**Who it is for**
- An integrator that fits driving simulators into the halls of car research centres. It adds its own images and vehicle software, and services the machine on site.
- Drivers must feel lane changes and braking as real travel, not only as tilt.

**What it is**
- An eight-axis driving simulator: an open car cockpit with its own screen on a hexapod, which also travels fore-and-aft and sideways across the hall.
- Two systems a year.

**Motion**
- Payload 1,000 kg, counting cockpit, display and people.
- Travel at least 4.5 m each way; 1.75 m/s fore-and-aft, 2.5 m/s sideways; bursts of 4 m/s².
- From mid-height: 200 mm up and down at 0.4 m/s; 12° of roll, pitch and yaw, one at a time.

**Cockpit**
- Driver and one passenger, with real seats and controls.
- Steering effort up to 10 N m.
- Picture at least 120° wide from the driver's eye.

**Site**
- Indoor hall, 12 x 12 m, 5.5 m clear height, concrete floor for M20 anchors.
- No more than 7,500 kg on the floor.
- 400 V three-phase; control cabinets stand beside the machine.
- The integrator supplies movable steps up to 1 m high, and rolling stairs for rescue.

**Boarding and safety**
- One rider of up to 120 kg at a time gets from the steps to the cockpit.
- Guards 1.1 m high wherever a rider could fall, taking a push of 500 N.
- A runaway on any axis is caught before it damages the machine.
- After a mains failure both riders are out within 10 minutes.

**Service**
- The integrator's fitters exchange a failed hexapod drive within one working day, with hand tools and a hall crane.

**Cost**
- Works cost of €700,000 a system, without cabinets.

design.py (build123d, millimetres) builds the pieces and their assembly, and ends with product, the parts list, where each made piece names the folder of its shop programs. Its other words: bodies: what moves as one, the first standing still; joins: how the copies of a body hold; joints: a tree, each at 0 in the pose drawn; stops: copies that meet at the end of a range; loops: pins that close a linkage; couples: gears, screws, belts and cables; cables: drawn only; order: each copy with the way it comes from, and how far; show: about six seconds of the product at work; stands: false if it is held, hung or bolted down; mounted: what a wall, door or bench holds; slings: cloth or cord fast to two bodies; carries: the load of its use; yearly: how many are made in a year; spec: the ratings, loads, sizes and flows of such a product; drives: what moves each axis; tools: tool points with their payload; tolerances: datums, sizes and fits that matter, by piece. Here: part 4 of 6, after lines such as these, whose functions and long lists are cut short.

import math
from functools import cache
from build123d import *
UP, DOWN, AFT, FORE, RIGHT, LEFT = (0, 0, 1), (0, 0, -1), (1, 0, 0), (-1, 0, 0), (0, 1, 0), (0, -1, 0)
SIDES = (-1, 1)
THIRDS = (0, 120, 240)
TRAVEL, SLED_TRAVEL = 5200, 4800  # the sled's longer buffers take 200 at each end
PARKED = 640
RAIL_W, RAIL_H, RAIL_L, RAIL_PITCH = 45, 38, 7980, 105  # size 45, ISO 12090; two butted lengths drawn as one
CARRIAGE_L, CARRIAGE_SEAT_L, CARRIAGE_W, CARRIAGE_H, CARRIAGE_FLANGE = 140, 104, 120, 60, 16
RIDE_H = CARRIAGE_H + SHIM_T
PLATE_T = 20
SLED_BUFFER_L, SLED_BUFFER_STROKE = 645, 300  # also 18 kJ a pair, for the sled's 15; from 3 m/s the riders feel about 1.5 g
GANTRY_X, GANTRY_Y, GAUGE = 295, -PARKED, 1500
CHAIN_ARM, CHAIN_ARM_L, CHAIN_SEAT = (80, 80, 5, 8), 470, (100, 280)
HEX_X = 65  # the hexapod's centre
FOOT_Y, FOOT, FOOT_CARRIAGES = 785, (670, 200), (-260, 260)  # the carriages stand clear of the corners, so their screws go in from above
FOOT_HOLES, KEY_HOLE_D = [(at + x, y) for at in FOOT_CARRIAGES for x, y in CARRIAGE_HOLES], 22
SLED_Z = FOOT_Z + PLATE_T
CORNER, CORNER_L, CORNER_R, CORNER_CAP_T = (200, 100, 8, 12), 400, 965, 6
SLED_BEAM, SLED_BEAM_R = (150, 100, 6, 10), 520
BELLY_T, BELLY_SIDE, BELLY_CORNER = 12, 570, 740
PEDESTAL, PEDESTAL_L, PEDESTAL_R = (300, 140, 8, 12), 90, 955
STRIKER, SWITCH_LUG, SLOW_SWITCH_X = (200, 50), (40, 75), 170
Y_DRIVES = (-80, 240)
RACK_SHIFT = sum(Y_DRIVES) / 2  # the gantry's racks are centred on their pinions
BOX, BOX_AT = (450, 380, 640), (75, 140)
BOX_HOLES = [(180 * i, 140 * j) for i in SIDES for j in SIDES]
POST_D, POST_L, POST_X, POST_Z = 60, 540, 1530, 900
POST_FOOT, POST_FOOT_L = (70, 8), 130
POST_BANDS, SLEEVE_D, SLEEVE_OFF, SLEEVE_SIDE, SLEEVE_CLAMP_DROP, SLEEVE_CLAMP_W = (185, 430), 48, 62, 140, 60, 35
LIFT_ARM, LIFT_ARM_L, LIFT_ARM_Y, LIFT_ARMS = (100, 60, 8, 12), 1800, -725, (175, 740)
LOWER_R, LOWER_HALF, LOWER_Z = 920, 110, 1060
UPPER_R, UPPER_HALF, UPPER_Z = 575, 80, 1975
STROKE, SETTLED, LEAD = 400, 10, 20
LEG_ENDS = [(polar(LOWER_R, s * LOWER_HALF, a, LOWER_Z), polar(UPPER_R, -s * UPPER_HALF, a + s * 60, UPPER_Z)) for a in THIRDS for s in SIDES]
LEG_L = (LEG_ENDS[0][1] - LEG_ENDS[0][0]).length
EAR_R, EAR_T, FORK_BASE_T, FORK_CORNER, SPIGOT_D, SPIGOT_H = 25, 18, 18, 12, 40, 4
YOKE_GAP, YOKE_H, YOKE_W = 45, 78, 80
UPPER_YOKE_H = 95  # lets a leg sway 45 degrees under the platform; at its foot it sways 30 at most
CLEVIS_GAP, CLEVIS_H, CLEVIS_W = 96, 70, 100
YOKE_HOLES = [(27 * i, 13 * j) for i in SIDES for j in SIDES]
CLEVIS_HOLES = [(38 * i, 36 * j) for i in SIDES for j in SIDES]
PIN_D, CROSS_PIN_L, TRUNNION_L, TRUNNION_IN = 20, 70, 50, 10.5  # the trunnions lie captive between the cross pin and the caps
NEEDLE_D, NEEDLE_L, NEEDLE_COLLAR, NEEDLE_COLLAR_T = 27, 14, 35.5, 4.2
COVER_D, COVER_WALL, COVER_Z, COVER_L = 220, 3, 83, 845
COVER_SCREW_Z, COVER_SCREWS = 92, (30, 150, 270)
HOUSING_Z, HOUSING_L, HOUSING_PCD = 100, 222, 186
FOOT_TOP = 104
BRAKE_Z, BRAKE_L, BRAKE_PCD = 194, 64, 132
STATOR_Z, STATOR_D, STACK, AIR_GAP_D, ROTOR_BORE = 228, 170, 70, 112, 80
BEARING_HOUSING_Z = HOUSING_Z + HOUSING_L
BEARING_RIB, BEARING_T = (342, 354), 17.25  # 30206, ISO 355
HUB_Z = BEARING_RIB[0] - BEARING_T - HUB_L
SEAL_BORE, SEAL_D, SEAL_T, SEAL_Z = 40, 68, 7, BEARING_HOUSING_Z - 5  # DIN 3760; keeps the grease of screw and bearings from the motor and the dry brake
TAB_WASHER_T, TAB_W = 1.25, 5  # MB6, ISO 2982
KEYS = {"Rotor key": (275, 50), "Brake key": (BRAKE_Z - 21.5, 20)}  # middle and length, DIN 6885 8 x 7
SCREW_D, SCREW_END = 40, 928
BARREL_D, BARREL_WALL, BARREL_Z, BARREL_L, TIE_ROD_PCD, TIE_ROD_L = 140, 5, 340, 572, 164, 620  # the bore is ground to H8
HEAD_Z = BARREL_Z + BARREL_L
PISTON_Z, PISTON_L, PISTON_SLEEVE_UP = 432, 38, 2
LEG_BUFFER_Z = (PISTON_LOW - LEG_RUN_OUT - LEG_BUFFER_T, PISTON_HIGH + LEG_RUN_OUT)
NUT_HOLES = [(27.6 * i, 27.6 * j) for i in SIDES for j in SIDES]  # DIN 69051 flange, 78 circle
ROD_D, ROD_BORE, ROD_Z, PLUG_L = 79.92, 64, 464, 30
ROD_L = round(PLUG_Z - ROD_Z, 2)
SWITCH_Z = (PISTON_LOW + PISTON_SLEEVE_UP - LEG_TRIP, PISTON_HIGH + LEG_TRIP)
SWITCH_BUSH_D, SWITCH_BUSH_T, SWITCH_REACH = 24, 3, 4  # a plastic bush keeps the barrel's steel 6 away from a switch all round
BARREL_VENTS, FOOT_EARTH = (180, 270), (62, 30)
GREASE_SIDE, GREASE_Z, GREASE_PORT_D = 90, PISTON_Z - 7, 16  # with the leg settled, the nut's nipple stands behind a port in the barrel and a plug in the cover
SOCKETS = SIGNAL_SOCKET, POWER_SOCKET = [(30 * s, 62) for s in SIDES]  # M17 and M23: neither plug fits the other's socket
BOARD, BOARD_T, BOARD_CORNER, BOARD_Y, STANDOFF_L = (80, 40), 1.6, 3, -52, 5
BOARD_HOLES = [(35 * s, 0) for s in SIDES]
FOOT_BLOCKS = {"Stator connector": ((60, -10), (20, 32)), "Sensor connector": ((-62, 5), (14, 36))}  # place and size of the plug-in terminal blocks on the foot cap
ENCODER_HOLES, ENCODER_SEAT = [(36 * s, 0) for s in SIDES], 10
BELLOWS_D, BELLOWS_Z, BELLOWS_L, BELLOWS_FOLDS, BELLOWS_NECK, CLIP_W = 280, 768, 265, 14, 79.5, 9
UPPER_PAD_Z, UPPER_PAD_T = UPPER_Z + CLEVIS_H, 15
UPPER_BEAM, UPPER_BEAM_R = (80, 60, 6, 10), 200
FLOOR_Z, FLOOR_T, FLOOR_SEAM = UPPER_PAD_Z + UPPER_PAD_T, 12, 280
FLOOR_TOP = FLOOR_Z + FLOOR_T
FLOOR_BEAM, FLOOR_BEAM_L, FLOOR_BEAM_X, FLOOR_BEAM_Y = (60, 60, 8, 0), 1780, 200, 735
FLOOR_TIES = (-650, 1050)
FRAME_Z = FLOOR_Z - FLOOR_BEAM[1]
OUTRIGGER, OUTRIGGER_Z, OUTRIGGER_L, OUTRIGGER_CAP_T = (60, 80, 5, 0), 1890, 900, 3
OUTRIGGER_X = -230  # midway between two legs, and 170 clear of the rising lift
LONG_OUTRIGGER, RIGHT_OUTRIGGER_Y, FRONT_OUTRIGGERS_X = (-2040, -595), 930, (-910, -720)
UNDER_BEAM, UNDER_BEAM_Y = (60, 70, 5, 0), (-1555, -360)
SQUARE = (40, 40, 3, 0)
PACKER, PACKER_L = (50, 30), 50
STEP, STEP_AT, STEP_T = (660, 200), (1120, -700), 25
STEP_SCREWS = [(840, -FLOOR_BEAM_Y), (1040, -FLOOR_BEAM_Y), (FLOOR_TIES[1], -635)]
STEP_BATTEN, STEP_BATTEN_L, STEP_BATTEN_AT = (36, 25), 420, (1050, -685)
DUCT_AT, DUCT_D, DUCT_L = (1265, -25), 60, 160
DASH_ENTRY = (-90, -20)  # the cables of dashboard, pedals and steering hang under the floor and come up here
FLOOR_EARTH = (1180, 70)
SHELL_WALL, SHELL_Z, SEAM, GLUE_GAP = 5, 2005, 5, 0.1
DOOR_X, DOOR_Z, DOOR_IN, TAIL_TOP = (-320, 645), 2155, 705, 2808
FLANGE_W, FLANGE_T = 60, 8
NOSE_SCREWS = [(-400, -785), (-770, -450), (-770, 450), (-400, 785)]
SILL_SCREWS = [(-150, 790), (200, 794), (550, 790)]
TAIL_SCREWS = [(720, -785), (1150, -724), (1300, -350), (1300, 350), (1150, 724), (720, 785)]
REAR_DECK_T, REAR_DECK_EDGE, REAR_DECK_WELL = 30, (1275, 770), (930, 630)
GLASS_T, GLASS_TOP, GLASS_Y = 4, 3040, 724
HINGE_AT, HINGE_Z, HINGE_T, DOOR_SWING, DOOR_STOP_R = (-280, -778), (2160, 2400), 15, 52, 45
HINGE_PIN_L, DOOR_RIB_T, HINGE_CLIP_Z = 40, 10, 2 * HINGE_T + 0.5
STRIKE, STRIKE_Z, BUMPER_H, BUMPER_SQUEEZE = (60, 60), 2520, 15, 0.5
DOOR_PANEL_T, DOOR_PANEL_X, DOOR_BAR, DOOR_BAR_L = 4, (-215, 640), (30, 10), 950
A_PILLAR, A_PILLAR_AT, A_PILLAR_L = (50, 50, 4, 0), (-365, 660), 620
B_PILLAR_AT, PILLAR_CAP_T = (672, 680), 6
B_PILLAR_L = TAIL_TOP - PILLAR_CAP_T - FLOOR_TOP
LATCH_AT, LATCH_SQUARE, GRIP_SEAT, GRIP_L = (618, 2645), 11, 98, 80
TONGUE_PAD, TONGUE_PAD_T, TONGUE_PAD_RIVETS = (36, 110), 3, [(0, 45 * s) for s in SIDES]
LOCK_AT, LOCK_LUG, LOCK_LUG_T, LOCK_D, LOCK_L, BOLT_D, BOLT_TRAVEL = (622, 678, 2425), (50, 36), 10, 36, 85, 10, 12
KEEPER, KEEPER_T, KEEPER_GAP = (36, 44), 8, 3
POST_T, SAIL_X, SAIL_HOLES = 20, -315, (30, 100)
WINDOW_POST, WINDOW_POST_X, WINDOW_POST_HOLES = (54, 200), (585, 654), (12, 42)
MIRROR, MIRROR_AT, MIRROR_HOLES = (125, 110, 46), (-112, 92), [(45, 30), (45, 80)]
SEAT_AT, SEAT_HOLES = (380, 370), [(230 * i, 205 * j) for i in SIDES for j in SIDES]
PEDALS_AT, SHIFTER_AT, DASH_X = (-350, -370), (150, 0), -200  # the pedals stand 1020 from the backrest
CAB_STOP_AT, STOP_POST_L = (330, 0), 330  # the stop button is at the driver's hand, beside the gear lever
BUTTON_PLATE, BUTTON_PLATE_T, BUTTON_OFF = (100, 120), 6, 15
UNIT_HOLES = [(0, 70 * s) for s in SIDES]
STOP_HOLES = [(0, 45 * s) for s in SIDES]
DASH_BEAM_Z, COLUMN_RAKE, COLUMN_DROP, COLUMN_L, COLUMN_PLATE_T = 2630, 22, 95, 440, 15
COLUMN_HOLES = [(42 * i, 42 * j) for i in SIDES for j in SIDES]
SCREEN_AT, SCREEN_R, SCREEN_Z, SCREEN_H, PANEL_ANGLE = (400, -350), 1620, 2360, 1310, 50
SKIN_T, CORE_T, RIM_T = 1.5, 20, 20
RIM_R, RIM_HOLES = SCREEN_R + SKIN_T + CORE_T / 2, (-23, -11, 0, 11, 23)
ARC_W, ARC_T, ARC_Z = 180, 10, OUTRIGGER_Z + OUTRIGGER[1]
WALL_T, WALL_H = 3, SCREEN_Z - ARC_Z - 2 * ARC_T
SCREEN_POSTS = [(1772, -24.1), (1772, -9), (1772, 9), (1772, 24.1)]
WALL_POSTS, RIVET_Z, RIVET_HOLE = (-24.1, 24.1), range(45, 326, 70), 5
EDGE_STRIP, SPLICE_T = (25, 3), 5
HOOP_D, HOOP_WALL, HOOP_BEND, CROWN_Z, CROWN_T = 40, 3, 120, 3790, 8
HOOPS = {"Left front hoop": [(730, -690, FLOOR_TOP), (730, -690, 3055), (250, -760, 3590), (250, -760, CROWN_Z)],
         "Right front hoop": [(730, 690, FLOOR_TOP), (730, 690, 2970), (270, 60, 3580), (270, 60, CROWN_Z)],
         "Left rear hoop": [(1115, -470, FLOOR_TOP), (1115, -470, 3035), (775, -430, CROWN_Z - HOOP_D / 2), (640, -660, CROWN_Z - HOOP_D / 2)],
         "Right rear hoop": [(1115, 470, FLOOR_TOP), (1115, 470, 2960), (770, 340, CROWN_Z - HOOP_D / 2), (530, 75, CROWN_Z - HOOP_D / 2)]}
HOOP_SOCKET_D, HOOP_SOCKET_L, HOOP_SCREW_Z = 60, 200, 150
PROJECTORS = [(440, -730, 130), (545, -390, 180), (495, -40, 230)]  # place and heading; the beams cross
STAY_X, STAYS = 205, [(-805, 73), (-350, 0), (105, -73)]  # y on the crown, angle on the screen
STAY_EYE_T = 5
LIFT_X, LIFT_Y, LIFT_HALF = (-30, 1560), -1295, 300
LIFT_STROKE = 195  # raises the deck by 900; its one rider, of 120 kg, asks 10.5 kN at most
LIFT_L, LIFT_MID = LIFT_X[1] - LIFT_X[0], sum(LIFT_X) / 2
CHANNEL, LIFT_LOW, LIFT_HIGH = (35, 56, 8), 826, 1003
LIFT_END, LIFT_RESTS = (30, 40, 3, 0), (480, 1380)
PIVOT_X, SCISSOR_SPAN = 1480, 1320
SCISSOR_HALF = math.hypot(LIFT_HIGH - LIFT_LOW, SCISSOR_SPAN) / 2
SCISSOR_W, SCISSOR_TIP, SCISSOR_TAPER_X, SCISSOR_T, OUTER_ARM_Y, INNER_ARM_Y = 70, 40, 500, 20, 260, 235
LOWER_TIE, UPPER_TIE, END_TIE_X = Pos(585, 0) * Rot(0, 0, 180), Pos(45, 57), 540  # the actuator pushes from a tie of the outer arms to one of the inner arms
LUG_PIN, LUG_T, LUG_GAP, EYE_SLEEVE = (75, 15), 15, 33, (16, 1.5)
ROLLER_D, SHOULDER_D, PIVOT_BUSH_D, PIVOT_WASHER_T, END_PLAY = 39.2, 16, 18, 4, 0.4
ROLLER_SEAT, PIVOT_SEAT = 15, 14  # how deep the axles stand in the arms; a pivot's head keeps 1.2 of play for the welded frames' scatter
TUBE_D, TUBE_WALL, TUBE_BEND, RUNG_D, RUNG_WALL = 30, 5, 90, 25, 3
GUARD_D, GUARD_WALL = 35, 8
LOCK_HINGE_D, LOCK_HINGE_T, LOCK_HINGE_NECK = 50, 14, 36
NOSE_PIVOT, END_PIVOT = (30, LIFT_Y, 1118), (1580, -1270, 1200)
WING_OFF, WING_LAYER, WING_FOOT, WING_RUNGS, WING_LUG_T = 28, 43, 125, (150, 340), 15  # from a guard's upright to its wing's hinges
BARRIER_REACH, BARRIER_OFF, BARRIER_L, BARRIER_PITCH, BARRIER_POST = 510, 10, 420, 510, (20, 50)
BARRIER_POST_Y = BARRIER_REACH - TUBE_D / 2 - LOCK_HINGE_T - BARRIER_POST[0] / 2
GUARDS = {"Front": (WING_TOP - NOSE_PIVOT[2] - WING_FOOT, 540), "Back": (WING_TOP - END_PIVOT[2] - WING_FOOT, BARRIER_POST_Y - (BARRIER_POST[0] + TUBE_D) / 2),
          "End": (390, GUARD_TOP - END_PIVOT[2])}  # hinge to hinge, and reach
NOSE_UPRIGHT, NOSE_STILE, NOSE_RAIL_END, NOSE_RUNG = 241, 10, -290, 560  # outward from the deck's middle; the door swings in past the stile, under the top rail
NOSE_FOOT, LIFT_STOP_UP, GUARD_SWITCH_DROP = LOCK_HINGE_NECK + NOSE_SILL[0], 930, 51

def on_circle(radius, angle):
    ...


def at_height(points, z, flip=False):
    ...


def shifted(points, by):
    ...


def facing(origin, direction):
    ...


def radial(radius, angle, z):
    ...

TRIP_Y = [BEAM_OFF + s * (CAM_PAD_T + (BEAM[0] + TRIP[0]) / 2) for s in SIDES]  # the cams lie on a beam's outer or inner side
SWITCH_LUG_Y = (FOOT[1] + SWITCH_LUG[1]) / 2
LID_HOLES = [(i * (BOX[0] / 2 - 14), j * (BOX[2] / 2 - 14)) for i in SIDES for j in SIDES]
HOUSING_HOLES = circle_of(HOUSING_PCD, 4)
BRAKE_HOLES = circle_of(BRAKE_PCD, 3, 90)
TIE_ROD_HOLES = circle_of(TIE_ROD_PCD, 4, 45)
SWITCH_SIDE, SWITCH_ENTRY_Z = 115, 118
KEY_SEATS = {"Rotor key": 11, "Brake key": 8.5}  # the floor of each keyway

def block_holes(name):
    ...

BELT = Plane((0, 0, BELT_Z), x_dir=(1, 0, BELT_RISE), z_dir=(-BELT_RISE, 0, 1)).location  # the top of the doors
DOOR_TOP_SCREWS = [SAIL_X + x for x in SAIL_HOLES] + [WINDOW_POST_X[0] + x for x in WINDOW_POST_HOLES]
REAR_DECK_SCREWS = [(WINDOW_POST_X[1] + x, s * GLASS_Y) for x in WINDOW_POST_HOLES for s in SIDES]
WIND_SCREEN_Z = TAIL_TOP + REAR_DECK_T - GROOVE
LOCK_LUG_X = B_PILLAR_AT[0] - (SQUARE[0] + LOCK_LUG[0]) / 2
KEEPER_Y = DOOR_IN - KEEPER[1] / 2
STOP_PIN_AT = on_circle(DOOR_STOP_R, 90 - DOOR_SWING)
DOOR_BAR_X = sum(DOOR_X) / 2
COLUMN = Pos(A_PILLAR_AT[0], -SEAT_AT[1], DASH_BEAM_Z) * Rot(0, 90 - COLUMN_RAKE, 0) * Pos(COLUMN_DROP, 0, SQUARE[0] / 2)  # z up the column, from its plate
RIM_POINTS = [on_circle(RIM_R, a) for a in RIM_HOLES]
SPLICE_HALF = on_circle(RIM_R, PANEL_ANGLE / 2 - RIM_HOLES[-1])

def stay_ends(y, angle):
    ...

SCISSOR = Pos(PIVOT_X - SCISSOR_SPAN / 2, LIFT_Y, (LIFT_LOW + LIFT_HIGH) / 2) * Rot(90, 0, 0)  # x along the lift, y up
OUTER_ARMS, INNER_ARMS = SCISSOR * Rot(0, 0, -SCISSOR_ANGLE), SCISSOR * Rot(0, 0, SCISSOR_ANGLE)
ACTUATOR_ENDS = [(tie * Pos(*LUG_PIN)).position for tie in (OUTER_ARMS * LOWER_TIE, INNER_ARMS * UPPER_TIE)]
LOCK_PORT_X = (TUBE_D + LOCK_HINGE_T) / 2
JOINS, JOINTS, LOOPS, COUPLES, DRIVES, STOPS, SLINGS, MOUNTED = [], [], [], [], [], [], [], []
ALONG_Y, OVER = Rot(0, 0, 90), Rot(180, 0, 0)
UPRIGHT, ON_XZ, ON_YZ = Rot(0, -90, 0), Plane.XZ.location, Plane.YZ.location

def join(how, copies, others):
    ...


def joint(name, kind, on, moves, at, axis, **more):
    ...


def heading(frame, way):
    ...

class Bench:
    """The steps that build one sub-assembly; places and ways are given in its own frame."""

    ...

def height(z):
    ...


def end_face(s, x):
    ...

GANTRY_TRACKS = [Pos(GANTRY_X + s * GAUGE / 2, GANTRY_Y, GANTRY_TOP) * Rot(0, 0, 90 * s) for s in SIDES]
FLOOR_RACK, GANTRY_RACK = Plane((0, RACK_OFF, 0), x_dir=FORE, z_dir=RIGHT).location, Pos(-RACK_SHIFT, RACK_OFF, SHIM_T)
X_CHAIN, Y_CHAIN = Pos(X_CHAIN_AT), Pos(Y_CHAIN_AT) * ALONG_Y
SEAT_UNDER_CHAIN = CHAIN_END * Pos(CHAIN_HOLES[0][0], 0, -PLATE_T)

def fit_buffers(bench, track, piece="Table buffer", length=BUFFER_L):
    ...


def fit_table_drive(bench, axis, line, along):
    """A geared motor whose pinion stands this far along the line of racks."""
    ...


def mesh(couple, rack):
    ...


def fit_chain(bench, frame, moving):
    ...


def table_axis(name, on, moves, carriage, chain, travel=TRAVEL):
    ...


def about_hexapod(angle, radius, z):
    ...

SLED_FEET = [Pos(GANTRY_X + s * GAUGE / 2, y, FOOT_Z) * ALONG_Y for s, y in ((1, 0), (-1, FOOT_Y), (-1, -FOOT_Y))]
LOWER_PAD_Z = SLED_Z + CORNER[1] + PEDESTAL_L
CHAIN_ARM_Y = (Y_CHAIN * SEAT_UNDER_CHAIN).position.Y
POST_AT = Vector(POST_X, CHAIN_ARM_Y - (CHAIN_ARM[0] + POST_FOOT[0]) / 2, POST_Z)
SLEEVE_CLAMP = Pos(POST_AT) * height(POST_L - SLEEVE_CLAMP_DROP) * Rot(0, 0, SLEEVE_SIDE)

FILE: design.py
def weld_sled():
    sled, middle_z = Bench("sled", "sled"), SLED_Z + CORNER[1] / 2
    belly = sled.put("Belly plate", height(SLED_Z - BELLY_T))
    beams = []
    for piece, angle in zip(("Sled beam", "Front sled beam", "Sled beam"), THIRDS):
        beams += sled.put(piece, about_hexapod(angle + 60, SLED_BEAM_R, middle_z) * Rot(0, 0, -90), weld=belly)
    for k, (angle, foot_at) in enumerate(zip(THIRDS, SLED_FEET)):
        at = about_hexapod(angle, CORNER_R, middle_z) * ALONG_Y
        corner = sled.put("Sled corner", at, travel=110, weld=[beams[k], beams[k - 1]])
        sled.put("Corner cap", [at * end_face(s, CORNER_L / 2) for s in SIDES], travel=110, weld=corner)
        foot = sled.put("Sled foot", foot_at, DOWN, weld=corner + (beams[1:2] if k else []))
        pedestal = sled.put("Pedestal", about_hexapod(angle, PEDESTAL_R, LOWER_PAD_Z - PEDESTAL_L / 2) * UPRIGHT, weld=corner)
        pad = sled.put("Lower pad", about_hexapod(angle, LOWER_R, LOWER_PAD_Z), weld=pedestal)
        if k:
            s = 3 - 2 * k
            sled.put("Striker", foot_at * height(PLATE_T / 2) * end_face(s, FOOT[0] / 2), (0, s, 0), weld=foot)
        else:
            root = HEX_X + PEDESTAL_R + PEDESTAL[1] / 2
            arm = sled.put("Chain arm", Pos(root + CHAIN_ARM_L / 2, CHAIN_ARM_Y, LOWER_PAD_Z - CHAIN_ARM[1] / 2), AFT, weld=pedestal + pad)
            sled.put("Chain seat", Y_CHAIN * SEAT_UNDER_CHAIN, weld=arm)
            post_foot = sled.put("Post foot", Pos(POST_AT), LEFT, weld=arm)
            post = sled.put("Cable post", Pos(POST_AT) * height(POST_FOOT_L), weld=post_foot)
            sled.put("Switch lug", foot_at * Pos(0, SWITCH_LUG_Y), DOWN, weld=foot)
    for x in LIFT_ARMS:
        at = Pos(x, LIFT_ARM_Y, SLED_Z - BELLY_T - LIFT_ARM[1] / 2) * ALONG_Y
        sled.put("Lift arm cap", at * end_face(-1, LIFT_ARM_L / 2), LEFT, weld=sled.put("Lift arm", at, DOWN, weld=belly))
    sled.put("Travel switch", SLED_FEET[0] * Pos(0, TRIP_Y[1], PLATE_T), then=(-400, 0, 700))
    sled.put("Slow switch", SLED_FEET[1] * Pos(SLOW_SWITCH_X, -TRIP_Y[0], PLATE_T), travel=250)
    sled.put("Cable grommet", Pos(POST_AT) * OVER, DOWN, press=post_foot)
    sled.put("Cable grommet", Pos(POST_AT) * height(POST_L), press=post)
    sled.put("Post band", [Pos(POST_AT) * height(z) for z in POST_BANDS], travel=POST_L, clamp=post)
    sled.put("Sleeve clamp", SLEEVE_CLAMP, travel=120, clamp=post)
    return sled


def build_sled(site, rack):
    carriages = [foot * Pos(x, 0, -RIDE_H) for foot in SLED_FEET for x in FOOT_CARRIAGES]
    for carriage in sorted(carriages, key=lambda at: at.position.Y):
        site.put("Sled carriage", carriage, RIGHT, GANTRY_Y + RAIL_L / 2 + CARRIAGE_L - carriage.position.Y, body="sled")
    site.put("Carriage shim", [carriage * height(CARRIAGE_H) for carriage in carriages], body="sled")
    site.take(weld_sled(), travel=200)
    site.put("Screw M12x40", [foot * at for foot in SLED_FEET for at in at_height(FOOT_HOLES, PLATE_T)], travel=150, body="sled")
    site.body = "gantry"
    fit_buffers(site, GANTRY_TRACKS[0], "Sled buffer", SLED_BUFFER_L)
    table_axis("table y", "gantry", "sled", carriages[0], fit_chain(site, Y_CHAIN, "sled"), SLED_TRAVEL)
    site.body = "sled"
    for y in Y_DRIVES:
        motor, couple = fit_table_drive(site, "table y", GANTRY_TRACKS[0] * GANTRY_RACK, RACK_SHIFT - PARKED - y)
        mesh(couple, rack)
    # 2340 kg at 5 m/s2 ask 12.6 kN. Two motors of 26 N m (peak 60) at 10:1 share that; "by" names one of them
    DRIVES.append({"joint": "table y", "by": motor, "rated": 6000, "peak": 14000, "speed": 3000, "brake": True})
    box = Pos(*BOX_AT, SLED_Z)
    site.put("Junction box", box, travel=700)
    site.put("Screw M8x16", [box * at for at in at_height(BOX_HOLES, 5)], UP, 140, (0, -400, 0))
    lid = box * Pos(0, -BOX[1] / 2, BOX[2] / 2) * ON_XZ
    site.put("Junction box lid", lid, travel=700)
    site.screws(6, 10, [lid * at for at in at_height(LID_HOLES, 3)])


def fit_needle_bearings(bench, fork_at, gap, seat, body):
    for s in SIDES:
        bench.put("Needle bearing", fork_at * facing((0, s * gap / 2, 0), (0, s, 0)), heading(fork_at, (0, -s, 0)), NEEDLE_L + 2, heading(fork_at, (0, 0, 60)), body, press=seat)


def fit_bearing_caps(bench, fork_at, gap, seat, body):
    for s in SIDES:
        bench.put("Bearing cap", fork_at * facing((0, s * (gap / 2 + EAR_T), 0), (0, s, 0)), heading(fork_at, (0, s, 0)), 5, body=body, press=seat)

def fit_universal_joint(leg, piece, yoke_h, yoke_at, clevis_up, yoke_body, cross_body, clevis_body):
    outward = heading(yoke_at, UP)
    clevis_at = Plane(yoke_at.position, x_dir=Vector(AFT).cross(clevis_up), z_dir=clevis_up).location
    yoke = leg.put(piece, yoke_at, outward, body=yoke_body)
    leg.screws(8, 35, [yoke_at * at for at in at_height(YOKE_HOLES, FORK_BASE_T - yoke_h)], yoke_body)
    fit_needle_bearings(leg, yoke_at, YOKE_GAP, yoke, yoke_body)
    cross = leg.put("Cross", yoke_at * Rot(0, 90, 0), outward, 60, body=cross_body)
    leg.put("Cross pin", yoke_at * facing((0, -CROSS_PIN_L / 2, 0), RIGHT), RIGHT, 150, body=cross_body, press=cross)
    fit_bearing_caps(leg, yoke_at, YOKE_GAP, yoke, yoke_body)
    bracket = leg.aside(f"{clevis_body} clevis", clevis_body, clevis_at)
    clevis = bracket.put("Clevis")
    fit_needle_bearings(bracket, Pos(), CLEVIS_GAP, clevis, clevis_body)
    leg.take(bracket, outward, 60)
    for s in SIDES:
        leg.put("Trunnion", clevis_at * facing((0, s * TRUNNION_IN, 0), (0, s, 0)), heading(clevis_at, (0, s, 0)), 100, body=cross_body, press=cross)
    fit_bearing_caps(leg, clevis_at, CLEVIS_GAP, clevis, clevis_body)
    return bracket.frame


def bolt_clevis(site, clevis, length, body):
    for s in SIDES:
        seats = [clevis * at for at in at_height([(x, y) for x, y in CLEVIS_HOLES if s * x > 0], FORK_BASE_T - CLEVIS_H)]
        if s < 0 and body == "platform":  # between the two clevises of a pair: in from outside, under the ears
            site.put(f"Screw M10x{length}", seats, DOWN, 140, Vector(clevis.position.X - HEX_X, clevis.position.Y) / 2, body)
        else:
            site.screws(10, length, seats, body, heading(clevis, (70 * s, 0, 0)))


def build_ram(leg, rod, spindle):
    ram = leg.aside("ram", spindle)
    ball_screw = ram.unit("Ball screw", "Ball nut", rod, Pos(), moved=height(PISTON_Z))
    ram.put("Steady ring", height(SCREW_END + 1))
    ram.put("Large washer", height(SCREW_END + 26))
    ram.screws(8, 25, [height(SCREW_END + 28)])
    welded = leg.aside("rod", rod)
    piston = welded.put("Piston", height(PISTON_Z))
    tube = welded.put("Push rod", height(ROD_Z), weld=piston)
    welded.put("Rod plug", height(ROD_Z + ROD_L), weld=tube)
    welded.put("Piston sleeve", height(PISTON_Z + PISTON_SLEEVE_UP), DOWN, glue=piston)  # retaining compound, after welding and plating
    ram.take(welded, travel=520)
    ram.screws(8, 25, at_height(NUT_HOLES, PISTON_Z - 14, flip=True), rod)
    leg.take(ram, travel=310)
    return ball_screw


def build_leg_motor(leg, spindle):
    leg.put("Rotor key", Pos(KEY_SEATS["Rotor key"], 0, KEYS["Rotor key"][0]), AFT, 100, body=spindle)
    hub = leg.aside("rotor", spindle)
    rotor = hub.put("Rotor", height(HUB_Z + 1), DOWN, 80, glue=hub.put("Rotor hub", height(HUB_Z)))
    leg.take(hub, DOWN, 220)
    leg.put("Tab washer", height(HUB_Z) * OVER, DOWN, 120, body=spindle)
    leg.put("Lock nut", height(HUB_Z - TAB_WASHER_T) * OVER, DOWN, 120, body=spindle)
    leg.put("Brake key", Pos(KEY_SEATS["Brake key"], 0, KEYS["Brake key"][0]), AFT, 100, body=spindle)
    housing = leg.aside("stator")
    stator = housing.put("Stator", height(STATOR_Z), travel=120, glue=housing.put("Motor housing", height(HOUSING_Z)))
    leg.take(housing, DOWN, 220)
    leg.screws(8, 35, at_height(HOUSING_HOLES, BARREL_Z))
    leg.unit("Brake", "Brake disc", spindle, height(BRAKE_Z), DOWN, 100)
    leg.screws(6, 75, at_height(BRAKE_HOLES, BRAKE_Z - BRAKE_L, flip=True))
    leg.unit("Encoder", "Encoder hub", spindle, height(BRAKE_Z - BRAKE_L), DOWN)
    leg.screws(6, 12, [height(BRAKE_Z - BRAKE_L - ENCODER_SEAT - 4) * OVER], spindle)
    leg.screws(3, 8, at_height(ENCODER_HOLES, BRAKE_Z - BRAKE_L - 2, flip=True))
    return stator + rotor


def fit_foot(leg):
    """The cap is wired on the bench. The leads of stator, brake, encoder and switches are plugged to it before it is screwed on."""
    foot = leg.aside("foot")
    foot.put("Foot cap", height(YOKE_H))
    foot.put("Leg socket", Pos(*POWER_SOCKET, YOKE_H) * OVER, DOWN)
    foot.put("Signal socket", Pos(*SIGNAL_SOCKET, YOKE_H) * OVER, DOWN)
    foot.put("Earth stud", Pos(*FOOT_EARTH, FOOT_TOP))
    foot.put("Standoff", at_height(shifted(BOARD_HOLES, (0, BOARD_Y)), FOOT_TOP))
    foot.put("Brake board", Pos(0, BOARD_Y, FOOT_TOP + STANDOFF_L))
    foot.screws(3, 5, at_height(shifted(BOARD_HOLES, (0, BOARD_Y)), FOOT_TOP + STANDOFF_L + BOARD_T))
    for name, (at, _) in FOOT_BLOCKS.items():
        foot.put(name, Pos(*at, FOOT_TOP))
        foot.screws(3, 8, at_height(shifted(block_holes(name), at), FOOT_TOP + 2))
    leg.take(foot, DOWN)
    leg.screws(8, 35, at_height(HOUSING_HOLES, YOKE_H, flip=True))


def close_leg(leg):
    leg.put("Barrel", height(BARREL_Z), travel=720)
    outward = (*on_circle(1, SWITCH_SIDE), 0)
    leg.put("Switch bush", [radial(BARREL_D / 2, SWITCH_SIDE, z) for z in SWITCH_Z], outward)
    leg.put("Limit switch", [radial(BARREL_D / 2 + SWITCH_BUSH_T, SWITCH_SIDE, z) for z in SWITCH_Z], outward)
    fit_foot(leg)
    head = leg.aside("head", frame=height(HEAD_Z))
    seat = head.put("Leg head")
    head.put("Guide bush", height(-5), travel=60, press=seat)
    head.put("Wiper", height(45), press=seat)
    head.put("Leg buffer", height(LEG_BUFFER_Z[1] - HEAD_Z), DOWN, glue=seat)
    leg.take(head, travel=200)
    leg.put("Tie rod", at_height(TIE_ROD_HOLES, BEARING_HOUSING_Z + 2 + TIE_ROD_L), travel=740)
    leg.put("Nut M10", at_height(TIE_ROD_HOLES, HEAD_Z + 20), travel=140)
    cover = leg.put("Leg cover", height(COVER_Z), travel=980)
    leg.put("Cover plug", radial(COVER_D / 2, GREASE_SIDE, GREASE_Z), (*on_circle(1, GREASE_SIDE), 0), press=cover)
    leg.put("Port plug", radial(COVER_D / 2, SWITCH_SIDE, SWITCH_Z[0]), outward, press=cover)
    for angle in COVER_SCREWS:
        leg.put("Cover screw", radial(COVER_D / 2, angle, COVER_SCREW_Z), (*on_circle(1, angle), 0))
    boot = leg.aside("boot", frame=height(BELLOWS_Z) * ALONG_Y)
    bellows = boot.put("Bellows")
    boot.put("Cuff clip", height(2), DOWN, 20, clamp=bellows)
    leg.take(boot, travel=280)
    return bellows


def build_leg(site, number, plane):
    name = f"leg {number}"
    rod, spindle, low_cross, top_cross = (f"{name} {link}" for link in ("rod", "screw", "lower cross", "upper cross"))
    leg = Bench(name, name, plane.location)
    seat = leg.put("Bearing housing", height(BEARING_HOUSING_Z))
    leg.unit("Bearing cup", "Bearing cone", spindle, height(BEARING_RIB[0]) * OVER, DOWN)
    leg.unit("Bearing cup", "Bearing cone", spindle, height(BEARING_RIB[1]))
    leg.put("Leg buffer", height(LEG_BUFFER_Z[0]), glue=seat)
    leg.put("Shaft seal", height(SEAL_Z), DOWN, press=seat)
    ball_screw = build_ram(leg, rod, spindle)
    motor = build_leg_motor(leg, spindle)
    SLINGS.append([close_leg(leg)[0], name, rod])  # the bellows is clipped to both and never comes taut
    up = heading(leg.frame.inverse(), UP)
    lower_clevis = fit_universal_joint(leg, "Yoke", YOKE_H, Rot(0, 180, 0), up, name, low_cross, "sled")
    upper_clevis = fit_universal_joint(leg, "Upper yoke", UPPER_YOKE_H, height(LEG_L), -up, rod, top_cross, "platform")
    for piece, at in (("Leg plug", POWER_SOCKET), ("Signal plug", SIGNAL_SOCKET)):
        leg.put(piece, Pos(*at, YOKE_H) * OVER, DOWN, 14, (0, 80, 0))
    site.take(leg, travel=1100)
    bolt_clevis(site, lower_clevis, 35, "sled")

    low, top = LEG_ENDS[number - 1]
    joint(f"{name} lean", "hinge", "sled", low_cross, low, plane.x_dir)
    joint(f"{name} sway", "hinge", low_cross, name, low, plane.y_dir)
    # The range is the whole stroke. Some mixes of six strokes would bring links together: the stop circuit's workspace monitor bars them
    joint(name, "turn-slide", name, rod, low + plane.z_dir * HEAD_Z, plane.z_dir, range=[-SETTLED, STROKE - SETTLED])
    joint(spindle, "hinge", name, spindle, low + plane.z_dir * BEARING_RIB[0], plane.z_dir)
    joint(f"{name} upper sway", "hinge", rod, top_cross, top, plane.y_dir)
    if number == 1:
        joint(f"{name} upper lean", "hinge", top_cross, "platform", top, plane.x_dir)
    else:
        LOOPS.extend({"between": [top_cross, "platform"], "at": top + plane.x_dir * (s * (CLEVIS_GAP + NEEDLE_L) / 2), "axis": plane.x_dir} for s in SIDES)
    COUPLES.append({"follows": spindle, "drive": f"{name}.slide", "ratio": -360 / LEAD, "between": ball_screw, "unit": True})
    # 28 N m (peak 55) on a lead of 20, at 90 % efficiency
    DRIVES.append({"joint": f"{name}.slide", "by": motor, "rated": 7800, "peak": 15000, "speed": 500, "brake": True})
    return upper_clevis


def weld_upper_frame():
    frame = Bench("upper frame", "platform")
    pads = frame.put("Upper pad", [about_hexapod(a + 60, UPPER_R, UPPER_PAD_Z) for a in THIRDS])
    for k, angle in enumerate(THIRDS):
        frame.put("Upper beam", about_hexapod(angle, UPPER_BEAM_R, UPPER_PAD_Z - UPPER_BEAM[1] / 2) * Rot(0, 0, -90), DOWN, 70, weld=[pads[k], pads[k - 1]])
    return frame


PANELS = [Pos(*SCREEN_AT) * Rot(0, 0, 180 + k * PANEL_ANGLE) for k in (-1, 0, 1)]


def handed(s, x, y, z, thickness):
    """The place of a flat piece on the left, or of the same piece turned over on the right."""
    return Pos(x, y, z) if s < 0 else Pos(x, -y, z + thickness) * OVER


def weld_outriggers(frame, floor, beams):
    z, packer_z, left = OUTRIGGER_Z + OUTRIGGER[1] / 2, FRAME_Z - PACKER[1] / 2, UNDER_BEAM_Y[1] - SQUARE[0]
    sides = [frame.put("Packer", Pos(OUTRIGGER_X, s * FLOOR_BEAM_Y, packer_z), DOWN, weld=[beam]) for s, beam in zip(SIDES, beams)]
    sides[1] += frame.put("Short hanger", Pos(OUTRIGGER_X, RIGHT_OUTRIGGER_Y - OUTRIGGER_L / 2 + SQUARE[0], (FLOOR_Z + ARC_Z) / 2) * UPRIGHT, DOWN, 100, weld=floor)
    outriggers = frame.put("Outrigger", Pos(OUTRIGGER_X, RIGHT_OUTRIGGER_Y, z) * ALONG_Y, DOWN, weld=sides[1])
    for s, beam, x in list(zip(SIDES, beams, FRONT_OUTRIGGERS_X))[::-1]:
        packers = frame.put("Packer", [Pos(at, s * FLOOR_BEAM_Y, packer_z) for at in (FLOOR_TIES[0], x + OUTRIGGER_L / 2 - 30)], DOWN, 120, weld=[beam])
        outriggers += frame.put("Outrigger", Pos(x, s * FLOOR_BEAM_Y, z), DOWN, 90, weld=packers)
    outriggers += frame.put("Long outrigger", Pos(OUTRIGGER_X, sum(LONG_OUTRIGGER) / 2, z) * ALONG_Y, DOWN, 90, weld=sides[0])
    frame.put("Outrigger cap", Pos(OUTRIGGER_X, LONG_OUTRIGGER[0], z) * ON_XZ, LEFT, weld=outriggers[-1:])
    hanger = frame.put("Hanger", Pos(OUTRIGGER_X, left, (FLOOR_Z + OUTRIGGER_Z) / 2) * UPRIGHT, DOWN, 180, weld=floor)
    frame.put("Under beam", Pos(OUTRIGGER_X, sum(UNDER_BEAM_Y) / 2, OUTRIGGER_Z - UNDER_BEAM[1] / 2) * ALONG_Y, DOWN, weld=hanger + outriggers[-1:])
    lower, upper = [], []
    for panel, under in zip(PANELS, (outriggers[:2], outriggers[2:3], outriggers[3:])):
        lower = frame.put("Girder arc", panel * height(ARC_Z), heading(panel, AFT), 300, weld=under + lower)
        wall = frame.put("Window wall", panel * height(ARC_Z + ARC_T), travel=400, weld=lower)
        posts = frame.put("Screen post", [panel * Rot(0, 0, a) * Pos(r, 0, ARC_Z + ARC_T + WALL_H / 2) * Rot(0, 90, 0) for r, a in SCREEN_POSTS], travel=400, weld=lower)
        posts = posts + frame.put("Wall post", [panel * Rot(0, 0, a) * Pos(SCREEN_R + WALL_T + SQUARE[0] / 2, 0, ARC_Z + ARC_T + WALL_H / 2) * UPRIGHT for a in WALL_POSTS], travel=400, weld=lower)
        for a in WALL_POSTS:
            seam = panel * Rot(0, 0, a) * Pos(SCREEN_R, 0, ARC_Z + ARC_T)
            frame.put("Wall rivet", [seam * height(z) * UPRIGHT for z in RIVET_Z], heading(seam, FORE), 15, stake=[posts[-1 if a > 0 else -2]])
        upper = frame.put("Girder arc", panel * height(SCREEN_Z - ARC_T), weld=wall + posts + upper)


CAB_BUTTON = Pos(*CAB_STOP_AT, FLOOR_TOP + STOP_POST_L)


def fit_stop_button(bench, plate_at, body=None):
    seat = plate_at * Pos(BUTTON_OFF, 0, BUTTON_PLATE_T)
    bench.put("Stop button", seat, heading(seat, UP), 100, body=body)
    bench.put("Screw M6x12", [seat * at for at in at_height(STOP_HOLES, 5)], heading(seat, UP), 110, body=body)


def strike_at(s):
    return facing((B_PILLAR_AT[0] - (SQUARE[0] + STRIKE[0]) / 2, s * (DOOR_IN + BUMPER_SQUEEZE - BUMPER_H - PLATE_T), STRIKE_Z), (0, s, 0))


def fit_b_pillar(frame, s, side, pillar):
    out, inward, lock = (0, s, 0), (0, -s, 0), Pos(LOCK_AT[0], s * LOCK_AT[1], LOCK_AT[2])
    pad = Plane((B_PILLAR_AT[0], s * (B_PILLAR_AT[1] - SQUARE[0] / 2), LATCH_AT[1]), x_dir=AFT, z_dir=inward).location
    frame.put("Door bumper", strike_at(s) * height(PLATE_T), out)
    frame.put("Tongue pad", pad, inward)
    frame.put("Wall rivet", [pad * at for at in at_height(TONGUE_PAD_RIVETS, TONGUE_PAD_T)], inward, 15, stake=pillar)
    frame.put("Latch switch", pad * OVER * height(SQUARE[0]), out)
    parts = frame.unit("Door lock", "Door bolt", f"{side} lock", lock, DOWN)
    joint(f"{side} lock", "slide", "platform", f"{side} lock", lock.position, DOWN, range=[0, BOLT_TRAVEL], holds_by=parts)


def weld_cockpit_frame():
    frame, beam_z = Bench("cockpit frame", "platform"), FLOOR_Z - FLOOR_BEAM[1] / 2
    front = frame.put("Front floor", height(FLOOR_Z))
    rear = frame.put("Rear floor", height(FLOOR_Z), weld=front)
    beams = frame.put("Floor beam", [Pos(FLOOR_BEAM_X, s * FLOOR_BEAM_Y, beam_z) for s in SIDES], DOWN, weld=front + rear)
    for x, floor in zip(FLOOR_TIES, (front, rear)):
        frame.put("Floor tie", Pos(x, 0, beam_z) * ALONG_Y, DOWN, 70, weld=floor + beams)
    duct = frame.put("Cable duct", Pos(*DUCT_AT, FLOOR_Z - DUCT_L), DOWN, 70, weld=rear)
    frame.put("Hoop socket", [Pos(path[0]) for path in HOOPS.values()], weld=rear)
    frame.put("Button plate", CAB_BUTTON, weld=frame.put("Stop post", CAB_BUTTON * height(-STOP_POST_L / 2) * UPRIGHT, weld=rear))
    pillars = frame.put("A pillar", [Pos(A_PILLAR_AT[0], s * A_PILLAR_AT[1], FLOOR_TOP + A_PILLAR_L / 2) * UPRIGHT for s in SIDES], weld=front)
    dash_beam = frame.put("Dash beam", Pos(A_PILLAR_AT[0], 0, DASH_BEAM_Z) * Rot(0, 90 - COLUMN_RAKE, 0) * ALONG_Y, travel=100, weld=pillars)
    frame.put("Column plate", COLUMN, heading(COLUMN, UP), weld=dash_beam)
    stop_pins, posts = [], []
    for s, pillar in zip(SIDES, pillars):
        post = frame.put("B pillar", Pos(B_PILLAR_AT[0], s * B_PILLAR_AT[1], FLOOR_TOP + B_PILLAR_L / 2) * UPRIGHT, travel=220, weld=rear)
        frame.put("Pillar cap", handed(s, WINDOW_POST_X[1], -GLASS_Y, TAIL_TOP - PILLAR_CAP_T, PILLAR_CAP_T), weld=post)
        frame.put("Door strike", strike_at(s), FORE, weld=post)
        frame.put("Lock lug", Pos(LOCK_LUG_X, s * LOCK_AT[1], LOCK_AT[2]), FORE, weld=post)
        posts.append(post)
        for z in HINGE_Z:
            lug = frame.put("Hinge lug", handed(s, *HINGE_AT, z, HINGE_T), AFT, weld=[pillar])
            pins = frame.put("Hinge pin", [Pos(x, -s * y, z) for x, y in shifted([(0, 0), STOP_PIN_AT], HINGE_AT)], press=lug)
        stop_pins.append(pins[1])
    weld_outriggers(frame, front, beams)
    for s, side, post in zip(SIDES, ("left", "right"), posts):
        fit_b_pillar(frame, s, side, post)
    frame.put("Cable grommet", Pos(*DUCT_AT, FLOOR_Z - DUCT_L) * OVER, DOWN, press=duct)
    frame.put("Cable grommet", Pos(*DUCT_AT, FLOOR_TOP), press=rear)
    frame.put("Cable grommet", Pos(*DASH_ENTRY, FLOOR_TOP), press=front)
    frame.put("Post band", Pos(*DUCT_AT, FLOOR_Z - DUCT_L + 4) * Rot(0, 0, 40), DOWN, clamp=duct)  # over the sleeve's cuff
    return frame, stop_pins


def fit_drivers_place(site):
    for piece, spots, holes in (("Dashboard", [(DASH_X, 0)], UNIT_HOLES), ("Pedal box", [PEDALS_AT], UNIT_HOLES), ("Gear lever", [SHIFTER_AT], UNIT_HOLES),
                                ("Seat", [(SEAT_AT[0], s * SEAT_AT[1]) for s in SIDES], SEAT_HOLES)):
        site.put(piece, at_height(spots, FLOOR_TOP), *((AFT, 450, (0, 0, 850)) if piece == "Pedal box" else (UP, 850)))
        site.screws(8, 25 if piece == "Seat" else 20, at_height([hole for spot in spots for hole in shifted(holes, spot)], FLOOR_TOP + 12))
    site.put("Earth stud", Pos(*FLOOR_EARTH, FLOOR_TOP))
    fit_stop_button(site, CAB_BUTTON)
    servo = site.unit("Steering motor", "Steering shaft", "steering wheel", COLUMN, heading(COLUMN, DOWN), 600)
    site.screws(8, 25, [COLUMN * at for at in at_height(COLUMN_HOLES, COLUMN_PLATE_T)])
    site.put("Steering wheel", COLUMN * height(COLUMN_L), heading(COLUMN, UP), body="steering wheel")
    site.screws(8, 25, [COLUMN * height(COLUMN_L + 10)], "steering wheel")
    joint("steering", "hinge", "platform", "steering wheel", COLUMN.position, heading(COLUMN, UP), range=[-450, 450])
    DRIVES.append({"joint": "steering", "by": servo, "rated": 12, "peak": 25, "speed": 900})


def fit_shell(site):
    sill_screws = [[(x, s * y) for x, y in SILL_SCREWS] for s in SIDES]
    for piece, flange, s, way, screws in (("Nose", "Nose flange", -1, UP, NOSE_SCREWS), ("Left sill", "Sill flange", -1, LEFT, sill_screws[0]),
                                          ("Right sill", "Sill flange", 1, RIGHT, sill_screws[1]), ("Tail", "Tail flange", -1, AFT, TAIL_SCREWS)):
        bonded = site.aside(piece.lower())
        panel = bonded.put(piece)
        bonded.put(flange, handed(s, 0, 0, FLOOR_TOP, FLANGE_T), DOWN, 90, glue=panel)
        site.take(bonded, way, 150 if way in (LEFT, RIGHT) else 950)
        site.put("Screw M6x20", at_height(screws, FLOOR_Z, flip=True), DOWN, 300)
    deck = site.put("Rear deck", height(TAIL_TOP), travel=100, glue=panel)
    site.put("Window post", [Pos(WINDOW_POST_X[1], s * GLASS_Y + POST_T / 2, TAIL_TOP + REAR_DECK_T) * ON_XZ for s in SIDES])
    site.screws(6, 50, at_height(REAR_DECK_SCREWS, TAIL_TOP - PILLAR_CAP_T, flip=True), then=(-500, 0, 0))
    site.put("Rear window", height(WIND_SCREEN_Z), travel=220, glue=deck)
    step = site.aside("step", frame=height(FRAME_Z - STEP_T))
    step.put("Step batten", Pos(*STEP_BATTEN_AT, -STEP_BATTEN[1] / 2), DOWN, glue=step.put("Boarding step", Pos(*STEP_AT)))
    site.take(step, DOWN)
    site.put("Large washer", at_height(STEP_SCREWS, FRAME_Z - STEP_T, flip=True), DOWN)
    site.screws(8, 35, at_height(STEP_SCREWS, FRAME_Z - STEP_T - 2, flip=True))


def hang_door(site, s, side, stop_pin):
    body, latch = f"{side.lower()} door", f"{side.lower()} latch"
    door, out, inward, inner_face = Bench(body, body), (0, s, 0), (0, -s, 0), s * (GLASS_Y - POST_T / 2)
    panel = door.put("Door panel", Pos(0, s * (DOOR_IN + DOOR_PANEL_T / 2) + DOOR_PANEL_T / 2) * ON_XZ)
    ears = door.put("Door ear", [handed(s, *HINGE_AT, z + HINGE_T, HINGE_T) for z in HINGE_Z], out, weld=panel)
    frame = door.put("Door rib", handed(s, 0, 0, HINGE_Z[0] + HINGE_T - DOOR_RIB_T, DOOR_RIB_T), out, 100, weld=panel)
    frame = frame + door.put("Door bar", BELT * Pos(DOOR_BAR_X, s * GLASS_Y, -SHELL_WALL - DOOR_BAR[1] / 2), weld=panel)
    door.put("Lock keeper", handed(s, LOCK_AT[0], -KEEPER_Y, LOCK_AT[2] + LOCK_LUG_T + KEEPER_GAP, KEEPER_T), inward, weld=panel)
    door.put(f"{side} door skin", way=out, travel=130, glue=frame)
    posts = [door.put(piece, BELT * Pos(x, s * GLASS_Y + POST_T / 2) * ON_XZ)[0] for piece, x in (("Mirror sail", SAIL_X), ("Window post", WINDOW_POST_X[0]))]
    door.screws(6, 25, [BELT * Pos(x, s * GLASS_Y, -SHELL_WALL - DOOR_BAR[1]) * OVER for x in DOOR_TOP_SCREWS])
    door.put(f"{side} mirror", BELT * Pos(SAIL_X, s * (GLASS_Y + POST_T / 2)), out, 100)
    door.screws(6, 30, [BELT * facing((SAIL_X + x, inner_face, z), inward) for x, z in MIRROR_HOLES])
    door.put("Door window", BELT * Pos(0, inner_face + (1 - s) * GLASS_T / 2) * ON_XZ, inward, glue=posts)
    site.take(door, UP, 30, (0, s * 200, 0))
    site.put("Hinge clip", [Pos(HINGE_AT[0], -s * HINGE_AT[1], z + HINGE_CLIP_Z) * Rot(0, 0, 120 * s) for z in HINGE_Z], (*on_circle(-1, 120 * s), 0), 20)
    spindle = Plane((LATCH_AT[0], s * DOOR_IN, LATCH_AT[1]), x_dir=AFT, z_dir=out).location
    site.put("Latch nut", spindle * height(DOOR_PANEL_T), Vector(-4, 0, -3).normalized(), 210, (0, -s * 60, 0), body)  # through the panel's window
    parts = site.step([site.copy("Latch body", spindle, body), site.copy("Latch handle", spindle, latch)], inward, 120)
    site.put("Door grip", spindle * height(GRIP_SEAT), out, body=latch)
    site.screws(6, 20, [spindle * height(GRIP_SEAT + 25)], latch)
    joint(latch, "hinge", body, latch, spindle.position, out, range=[0, 90], holds_by=parts)
    joint(body, "hinge", "platform", body, (HINGE_AT[0], -s * HINGE_AT[1], HINGE_Z[0]), (0, 0, s), range=[0, DOOR_SWING], after={f"{side.lower()} lock": BOLT_TRAVEL, latch: 90}, holds_by="hand")
    STOPS.extend({"joint": body, "at": angle, "between": [ears[1], stop_pin]} for angle in (0, DOOR_SWING))


def fit_display(site):
    top = SCREEN_Z + SCREEN_H
    for k, frame in enumerate(PANELS):
        panel = site.aside(f"screen panel {k + 1}", frame=frame * height(SCREEN_Z))
        back = panel.put("Screen back")
        filling = panel.put("Screen core", height(RIM_T), FORE, 200, glue=back) + panel.put("Screen rim", [Pos(), height(SCREEN_H - RIM_T)], FORE, 200, glue=back)
        panel.put("Screen face", way=FORE, travel=200, glue=filling)
        if k != 1:
            edge = Rot(0, 0, (k - 1) * PANEL_ANGLE / 2) * Pos(RIM_R, (k - 1) * EDGE_STRIP[1] / 2, SCREEN_H / 2)
            panel.put("Edge strip", edge * ALONG_Y * UPRIGHT, (0, k - 1, 0), glue=filling)
        site.take(panel, heading(frame, AFT), 350)
        site.screws(8, 25, [frame * at for at in at_height(RIM_POINTS, SCREEN_Z - ARC_T, flip=True)], then=heading(frame, (350, 0, 0)))
    seams = [frame * Rot(0, 0, PANEL_ANGLE / 2) * Pos(SPLICE_HALF[0], 0, top) for frame in PANELS[:2]]
    site.put("Splice plate", seams)
    site.screws(8, 20, [seam * Pos(0, s * SPLICE_HALF[1], SPLICE_T) for seam in seams for s in SIDES])
    cage = site.aside("hoops")
    crown = cage.put("Crown plate", height(CROWN_Z))
    hoops = [(cage.put(piece, Pos(path[0]), DOWN, weld=crown), path) for piece, path in HOOPS.items()]
    for hoop, path in hoops[2:]:
        outward = (Vector(path[-1]) - path[-2]).normalized()
        cage.put("Hoop plug", facing(path[-1], outward), outward, 20, press=hoop)
    site.take(cage, travel=1000)
    site.put("Set screw", [Pos(path[0]) * radial(HOOP_D / 2 + 12, 0, HOOP_SCREW_Z) for path in HOOPS.values()], AFT, 15)
    site.put("Projector", [Pos(x, y, CROWN_Z) * Rot(0, 0, turn) for x, y, turn in PROJECTORS], DOWN, 20)
    site.screws(10, 30, at_height([p[:2] for p in PROJECTORS], CROWN_Z + CROWN_T))
    for y, angle in STAYS:
        high, low = stay_ends(y, angle)
        site.put("Side stay" if angle else "Middle stay", Plane(high, x_dir=(low.X - high.X, low.Y - high.Y, 0), z_dir=UP).location, travel=150)
        site.screws(8, 16, [Pos(end) * height(STAY_EYE_T) for end in (high, low)])


LIFT = Pos(0, LIFT_Y)


def weld_lift_frame(bench, z):
    end = bench.put("Lift end tube", LIFT * Pos(LIFT_X[1] - LIFT_END[0] / 2, 0, z) * ALONG_Y * OVER)
    return [bench.put("Lift channel", LIFT * handed(s, LIFT_MID, -LIFT_HALF, z, 0), (0, s, 0), weld=end)[0] for s in SIDES]


def across(arms, x, y, s):
    """A place on the side of a pair of scissor arms, looking outward."""
    return arms * facing((x, 0, -s * y), (0, 0, -s))


def weld_arms(name, frame, y, ties):
    bench = Bench(f"{name.lower()} arms", f"{name.lower()} arms", frame)
    tubes = bench.put(f"{name} tie", [at * Plane((0, 0, 0), x_dir=UP, z_dir=LEFT).location for at in ties])
    bench.put("Actuator lug", [ties[0] * height(z) for z in (LUG_GAP / 2, -LUG_GAP / 2 - LUG_T)], RIGHT, 70, weld=tubes[:1])
    places, arms = [Plane((0, 0, s * (y - SCISSOR_T)), x_dir=AFT, z_dir=(0, 0, s)).location for s in SIDES], []
    for s, at in zip(SIDES, places):
        arms.append(bench.put("Outer arm" if name == "Outer" else "Left inner arm" if s > 0 else "Right inner arm", at, (0, 0, s), weld=tubes))
        if name == "Outer":
            bench.put("Pivot collar", at * height(SCISSOR_T), (0, 0, s), weld=arms[-1])
    for s, at, arm in zip(SIDES, places, arms):
        bench.put("Roller boss", at * Pos(-SCISSOR_HALF, 0), (0, 0, s), press=arm)
        bench.put("Pivot boss", at * Pos(SCISSOR_HALF, 0), (0, 0, s), press=arm)
        bench.put("Pivot bush" if name == "Outer" else "Pivot boss", at, (0, 0, s), press=arm)
    return bench


def fit_axle(bench, arms, x, y, s, length, body, travel=120):
    """A shoulder screw from outside into the arm whose outer face lies at y; its nut draws it onto the floor of its boss."""
    bench.put(f"Shoulder screw {length}", across(arms, x, y - (ROLLER_SEAT if x < 0 else PIVOT_SEAT), s), (0, s, 0), travel, body=body)
    bench.put("Flange nut M12", across(arms, x, y - SCISSOR_T, s) * OVER, (0, -s, 0), 30, body=body)


def build_scissor():
    scissor = weld_arms("Outer", OUTER_ARMS, OUTER_ARM_Y, (LOWER_TIE, Pos(-END_TIE_X, 0)))
    inner = weld_arms("Inner", INNER_ARMS, INNER_ARM_Y, (UPPER_TIE, Pos(-END_TIE_X, 0), Pos(END_TIE_X, 0)))
    scissor.frame = Pos()
    scissor.take(inner, heading(INNER_ARMS, AFT), 1450)
    foot, tip = ACTUATOR_ENDS
    line = Plane(foot, x_dir=Vector(RIGHT).cross(tip - foot), z_dir=tip - foot)
    drive, eyes = Bench("lift drive", "lift actuator"), {"outer arms": facing(foot, LEFT), "inner arms": facing(tip, LEFT)}
    actuator = drive.unit("Lift actuator", "Lift actuator rod", "lift rod", line.location)
    for body, eye in eyes.items():
        drive.put("Eye sleeve", eye * height(-LUG_GAP / 2), LEFT, body=body)
    scissor.take(drive, UP, 50, (-90, 0, 200))
    for body, eye in eyes.items():
        scissor.screws(12, 80, [eye * height(LUG_GAP / 2 + LUG_T)], body)
        scissor.put("Flange nut M12", eye * OVER * height(LUG_GAP / 2 + LUG_T), RIGHT, 25, body=body)
    for s in SIDES:
        scissor.put("Pivot washer", across(INNER_ARMS, 0, INNER_ARM_Y + END_PLAY, s), DOWN, 80, body="inner arms")
        fit_axle(scissor, INNER_ARMS, 0, INNER_ARM_Y, s, 45, "inner arms")
        for arms, y, roller, length, body in ((OUTER_ARMS, OUTER_ARM_Y, "Short roller", 35, "outer arms"), (INNER_ARMS, INNER_ARM_Y, "Long roller", 60, "inner arms")):
            scissor.put(roller, across(arms, -SCISSOR_HALF, y + END_PLAY, s), (0, s, 0), body=body)
            fit_axle(scissor, arms, -SCISSOR_HALF, y, s, length, body)
    joint("lift lower pivot", "hinge", "sled", "outer arms", (PIVOT_X, LIFT_Y, LIFT_LOW), RIGHT)
    joint("lift middle pivot", "hinge", "outer arms", "inner arms", SCISSOR.position, RIGHT)
    joint("lift upper pivot", "hinge", "inner arms", "lift deck", (PIVOT_X, LIFT_Y, LIFT_HIGH), RIGHT)
    joint("lift actuator", "hinge", "outer arms", "lift actuator", foot, RIGHT)
    joint("lift", "slide", "lift actuator", "lift rod", (foot + tip) / 2, line.z_dir, range=[0, LIFT_STROKE])
    LOOPS.append({"between": ["lift rod", "inner arms"], "at": tip, "axis": RIGHT})
    for channels, arms, z in (("sled", "inner arms", LIFT_LOW), ("lift deck", "outer arms", LIFT_HIGH)):
        LOOPS.append({"between": [channels, arms], "type": "slot", "at": (PIVOT_X - SCISSOR_SPAN, LIFT_Y - LIFT_HALF + CHANNEL[0] / 2, z), "axis": RIGHT, "along": AFT})
    DRIVES.append({"joint": "lift", "by": actuator, "rated": 16000, "peak": 16000, "speed": 5, "brake": True})
    return scissor


NOSE_LINE, END_LINE = Pos(NOSE_PIVOT) * Rot(0, 0, -90), Pos(END_PIVOT) * ALONG_Y  # a folded guard lies along +y of its line, and turns up about x
GUARD_BUTTON = Pos(NOSE_STILE - 10 + BUTTON_PLATE[0] / 2, LIFT_STOP_UP, GUARD_D / 2 + BUTTON_PLATE_T) * OVER  # 1010 above the tread when the guard stands
LOCK_SWITCHES, TUBE_ENDS = {}, []  # fitted last, after welding and ageing

def fit_lock_hinges(bench, on, spots, tube, after):
    """Hinges on the bench's x axis, each as (place, side on which its base lies, what that is welded to); the last takes the switch."""
    for x, side, seat in spots:
        at = Pos(x, 0) * Rot(0, 90 - 90 * side, 0)
        hinge = bench.step([bench.copy("Lock hinge base", at * Rot(45 * side - 45, 0, 0), on), bench.copy("Lock hinge arm", at)], LEFT)
        join("weld", hinge[:1], [seat])
        join("weld", hinge[1:], tube)
    joint(bench.body, "hinge", on, bench.body, (bench.frame * at).position, heading(bench.frame, AFT), range=[0, 90], holds_by=hinge, after={name: 90 for name in after})
    STOPS.extend({"joint": bench.body, "at": angle, "between": hinge[::-1]} for angle in (0, 90))
    LOCK_SWITCHES[bench.body] = on, bench.frame * facing((x + side * LOCK_PORT_X, -LOCK_HINGE_D / 2, 0), LEFT)


def hang_barriers(wing, bow, after):
    """Folded, they hang one under the other beside the wing's free end."""
    top = -GUARDS["Back"][0] / 2
    post = wing.put("Barrier post", Pos(top + BARRIER_PITCH / 2, BARRIER_POST_Y, -BARRIER_OFF), RIGHT, weld=bow)
    for body, x in (("top barrier", top), ("knee barrier", top + BARRIER_PITCH)):
        barrier = wing.aside(body, body, Plane((x, BARRIER_REACH, -BARRIER_OFF), x_dir=RIGHT, z_dir=DOWN).location)
        tube = barrier.put("Barrier", facing((0, LOCK_HINGE_NECK, 0), RIGHT))
        fit_lock_hinges(barrier, wing.body, [(0, -1, post[0])], tube, after)
        wing.take(barrier, RIGHT)
        TUBE_ENDS.append(("Rail plug", body, barrier.frame * facing((0, BARRIER_L, 0), RIGHT), tube))


def wing_line(name, upright_x):
    """In its guard's frame: x runs down the hinge line, y out along the wing."""
    return Pos(upright_x + WING_OFF, WING_FOOT + GUARDS[name][0] / 2, -WING_LAYER) * Plane((0, 0, 0), x_dir=LEFT, z_dir=DOWN).location


def hang_wing(folded, name, upright_x, upright, after):
    """A wing lies under its folded guard."""
    span, body, line = GUARDS[name][0], f"{name.lower()} guard", wing_line(name, upright_x)
    lugs = folded.put("Wing lug", [line * Plane((s * span / 2 + TUBE_D / 2 + LOCK_HINGE_T + WING_LUG_T, 0, 0), x_dir=RIGHT, z_dir=FORE).location for s in SIDES],
                      Vector(WING_OFF, 0, -WING_LAYER).normalized(), weld=upright)
    wing = folded.aside("wing", body, line)
    bow = wing.put(f"{name} guard")
    for y in WING_RUNGS[::-1]:
        wing.put(f"{name} rung", Pos(-span / 2, y) * Rot(0, 90, 0), LEFT, y, weld=bow)
    fit_lock_hinges(wing, folded.body, [(s * span / 2, 1, lug) for s, lug in zip(SIDES, lugs)], bow, after)
    if name == "Back":
        hang_barriers(wing, bow, after + [body])
    folded.take(wing, DOWN, 100)
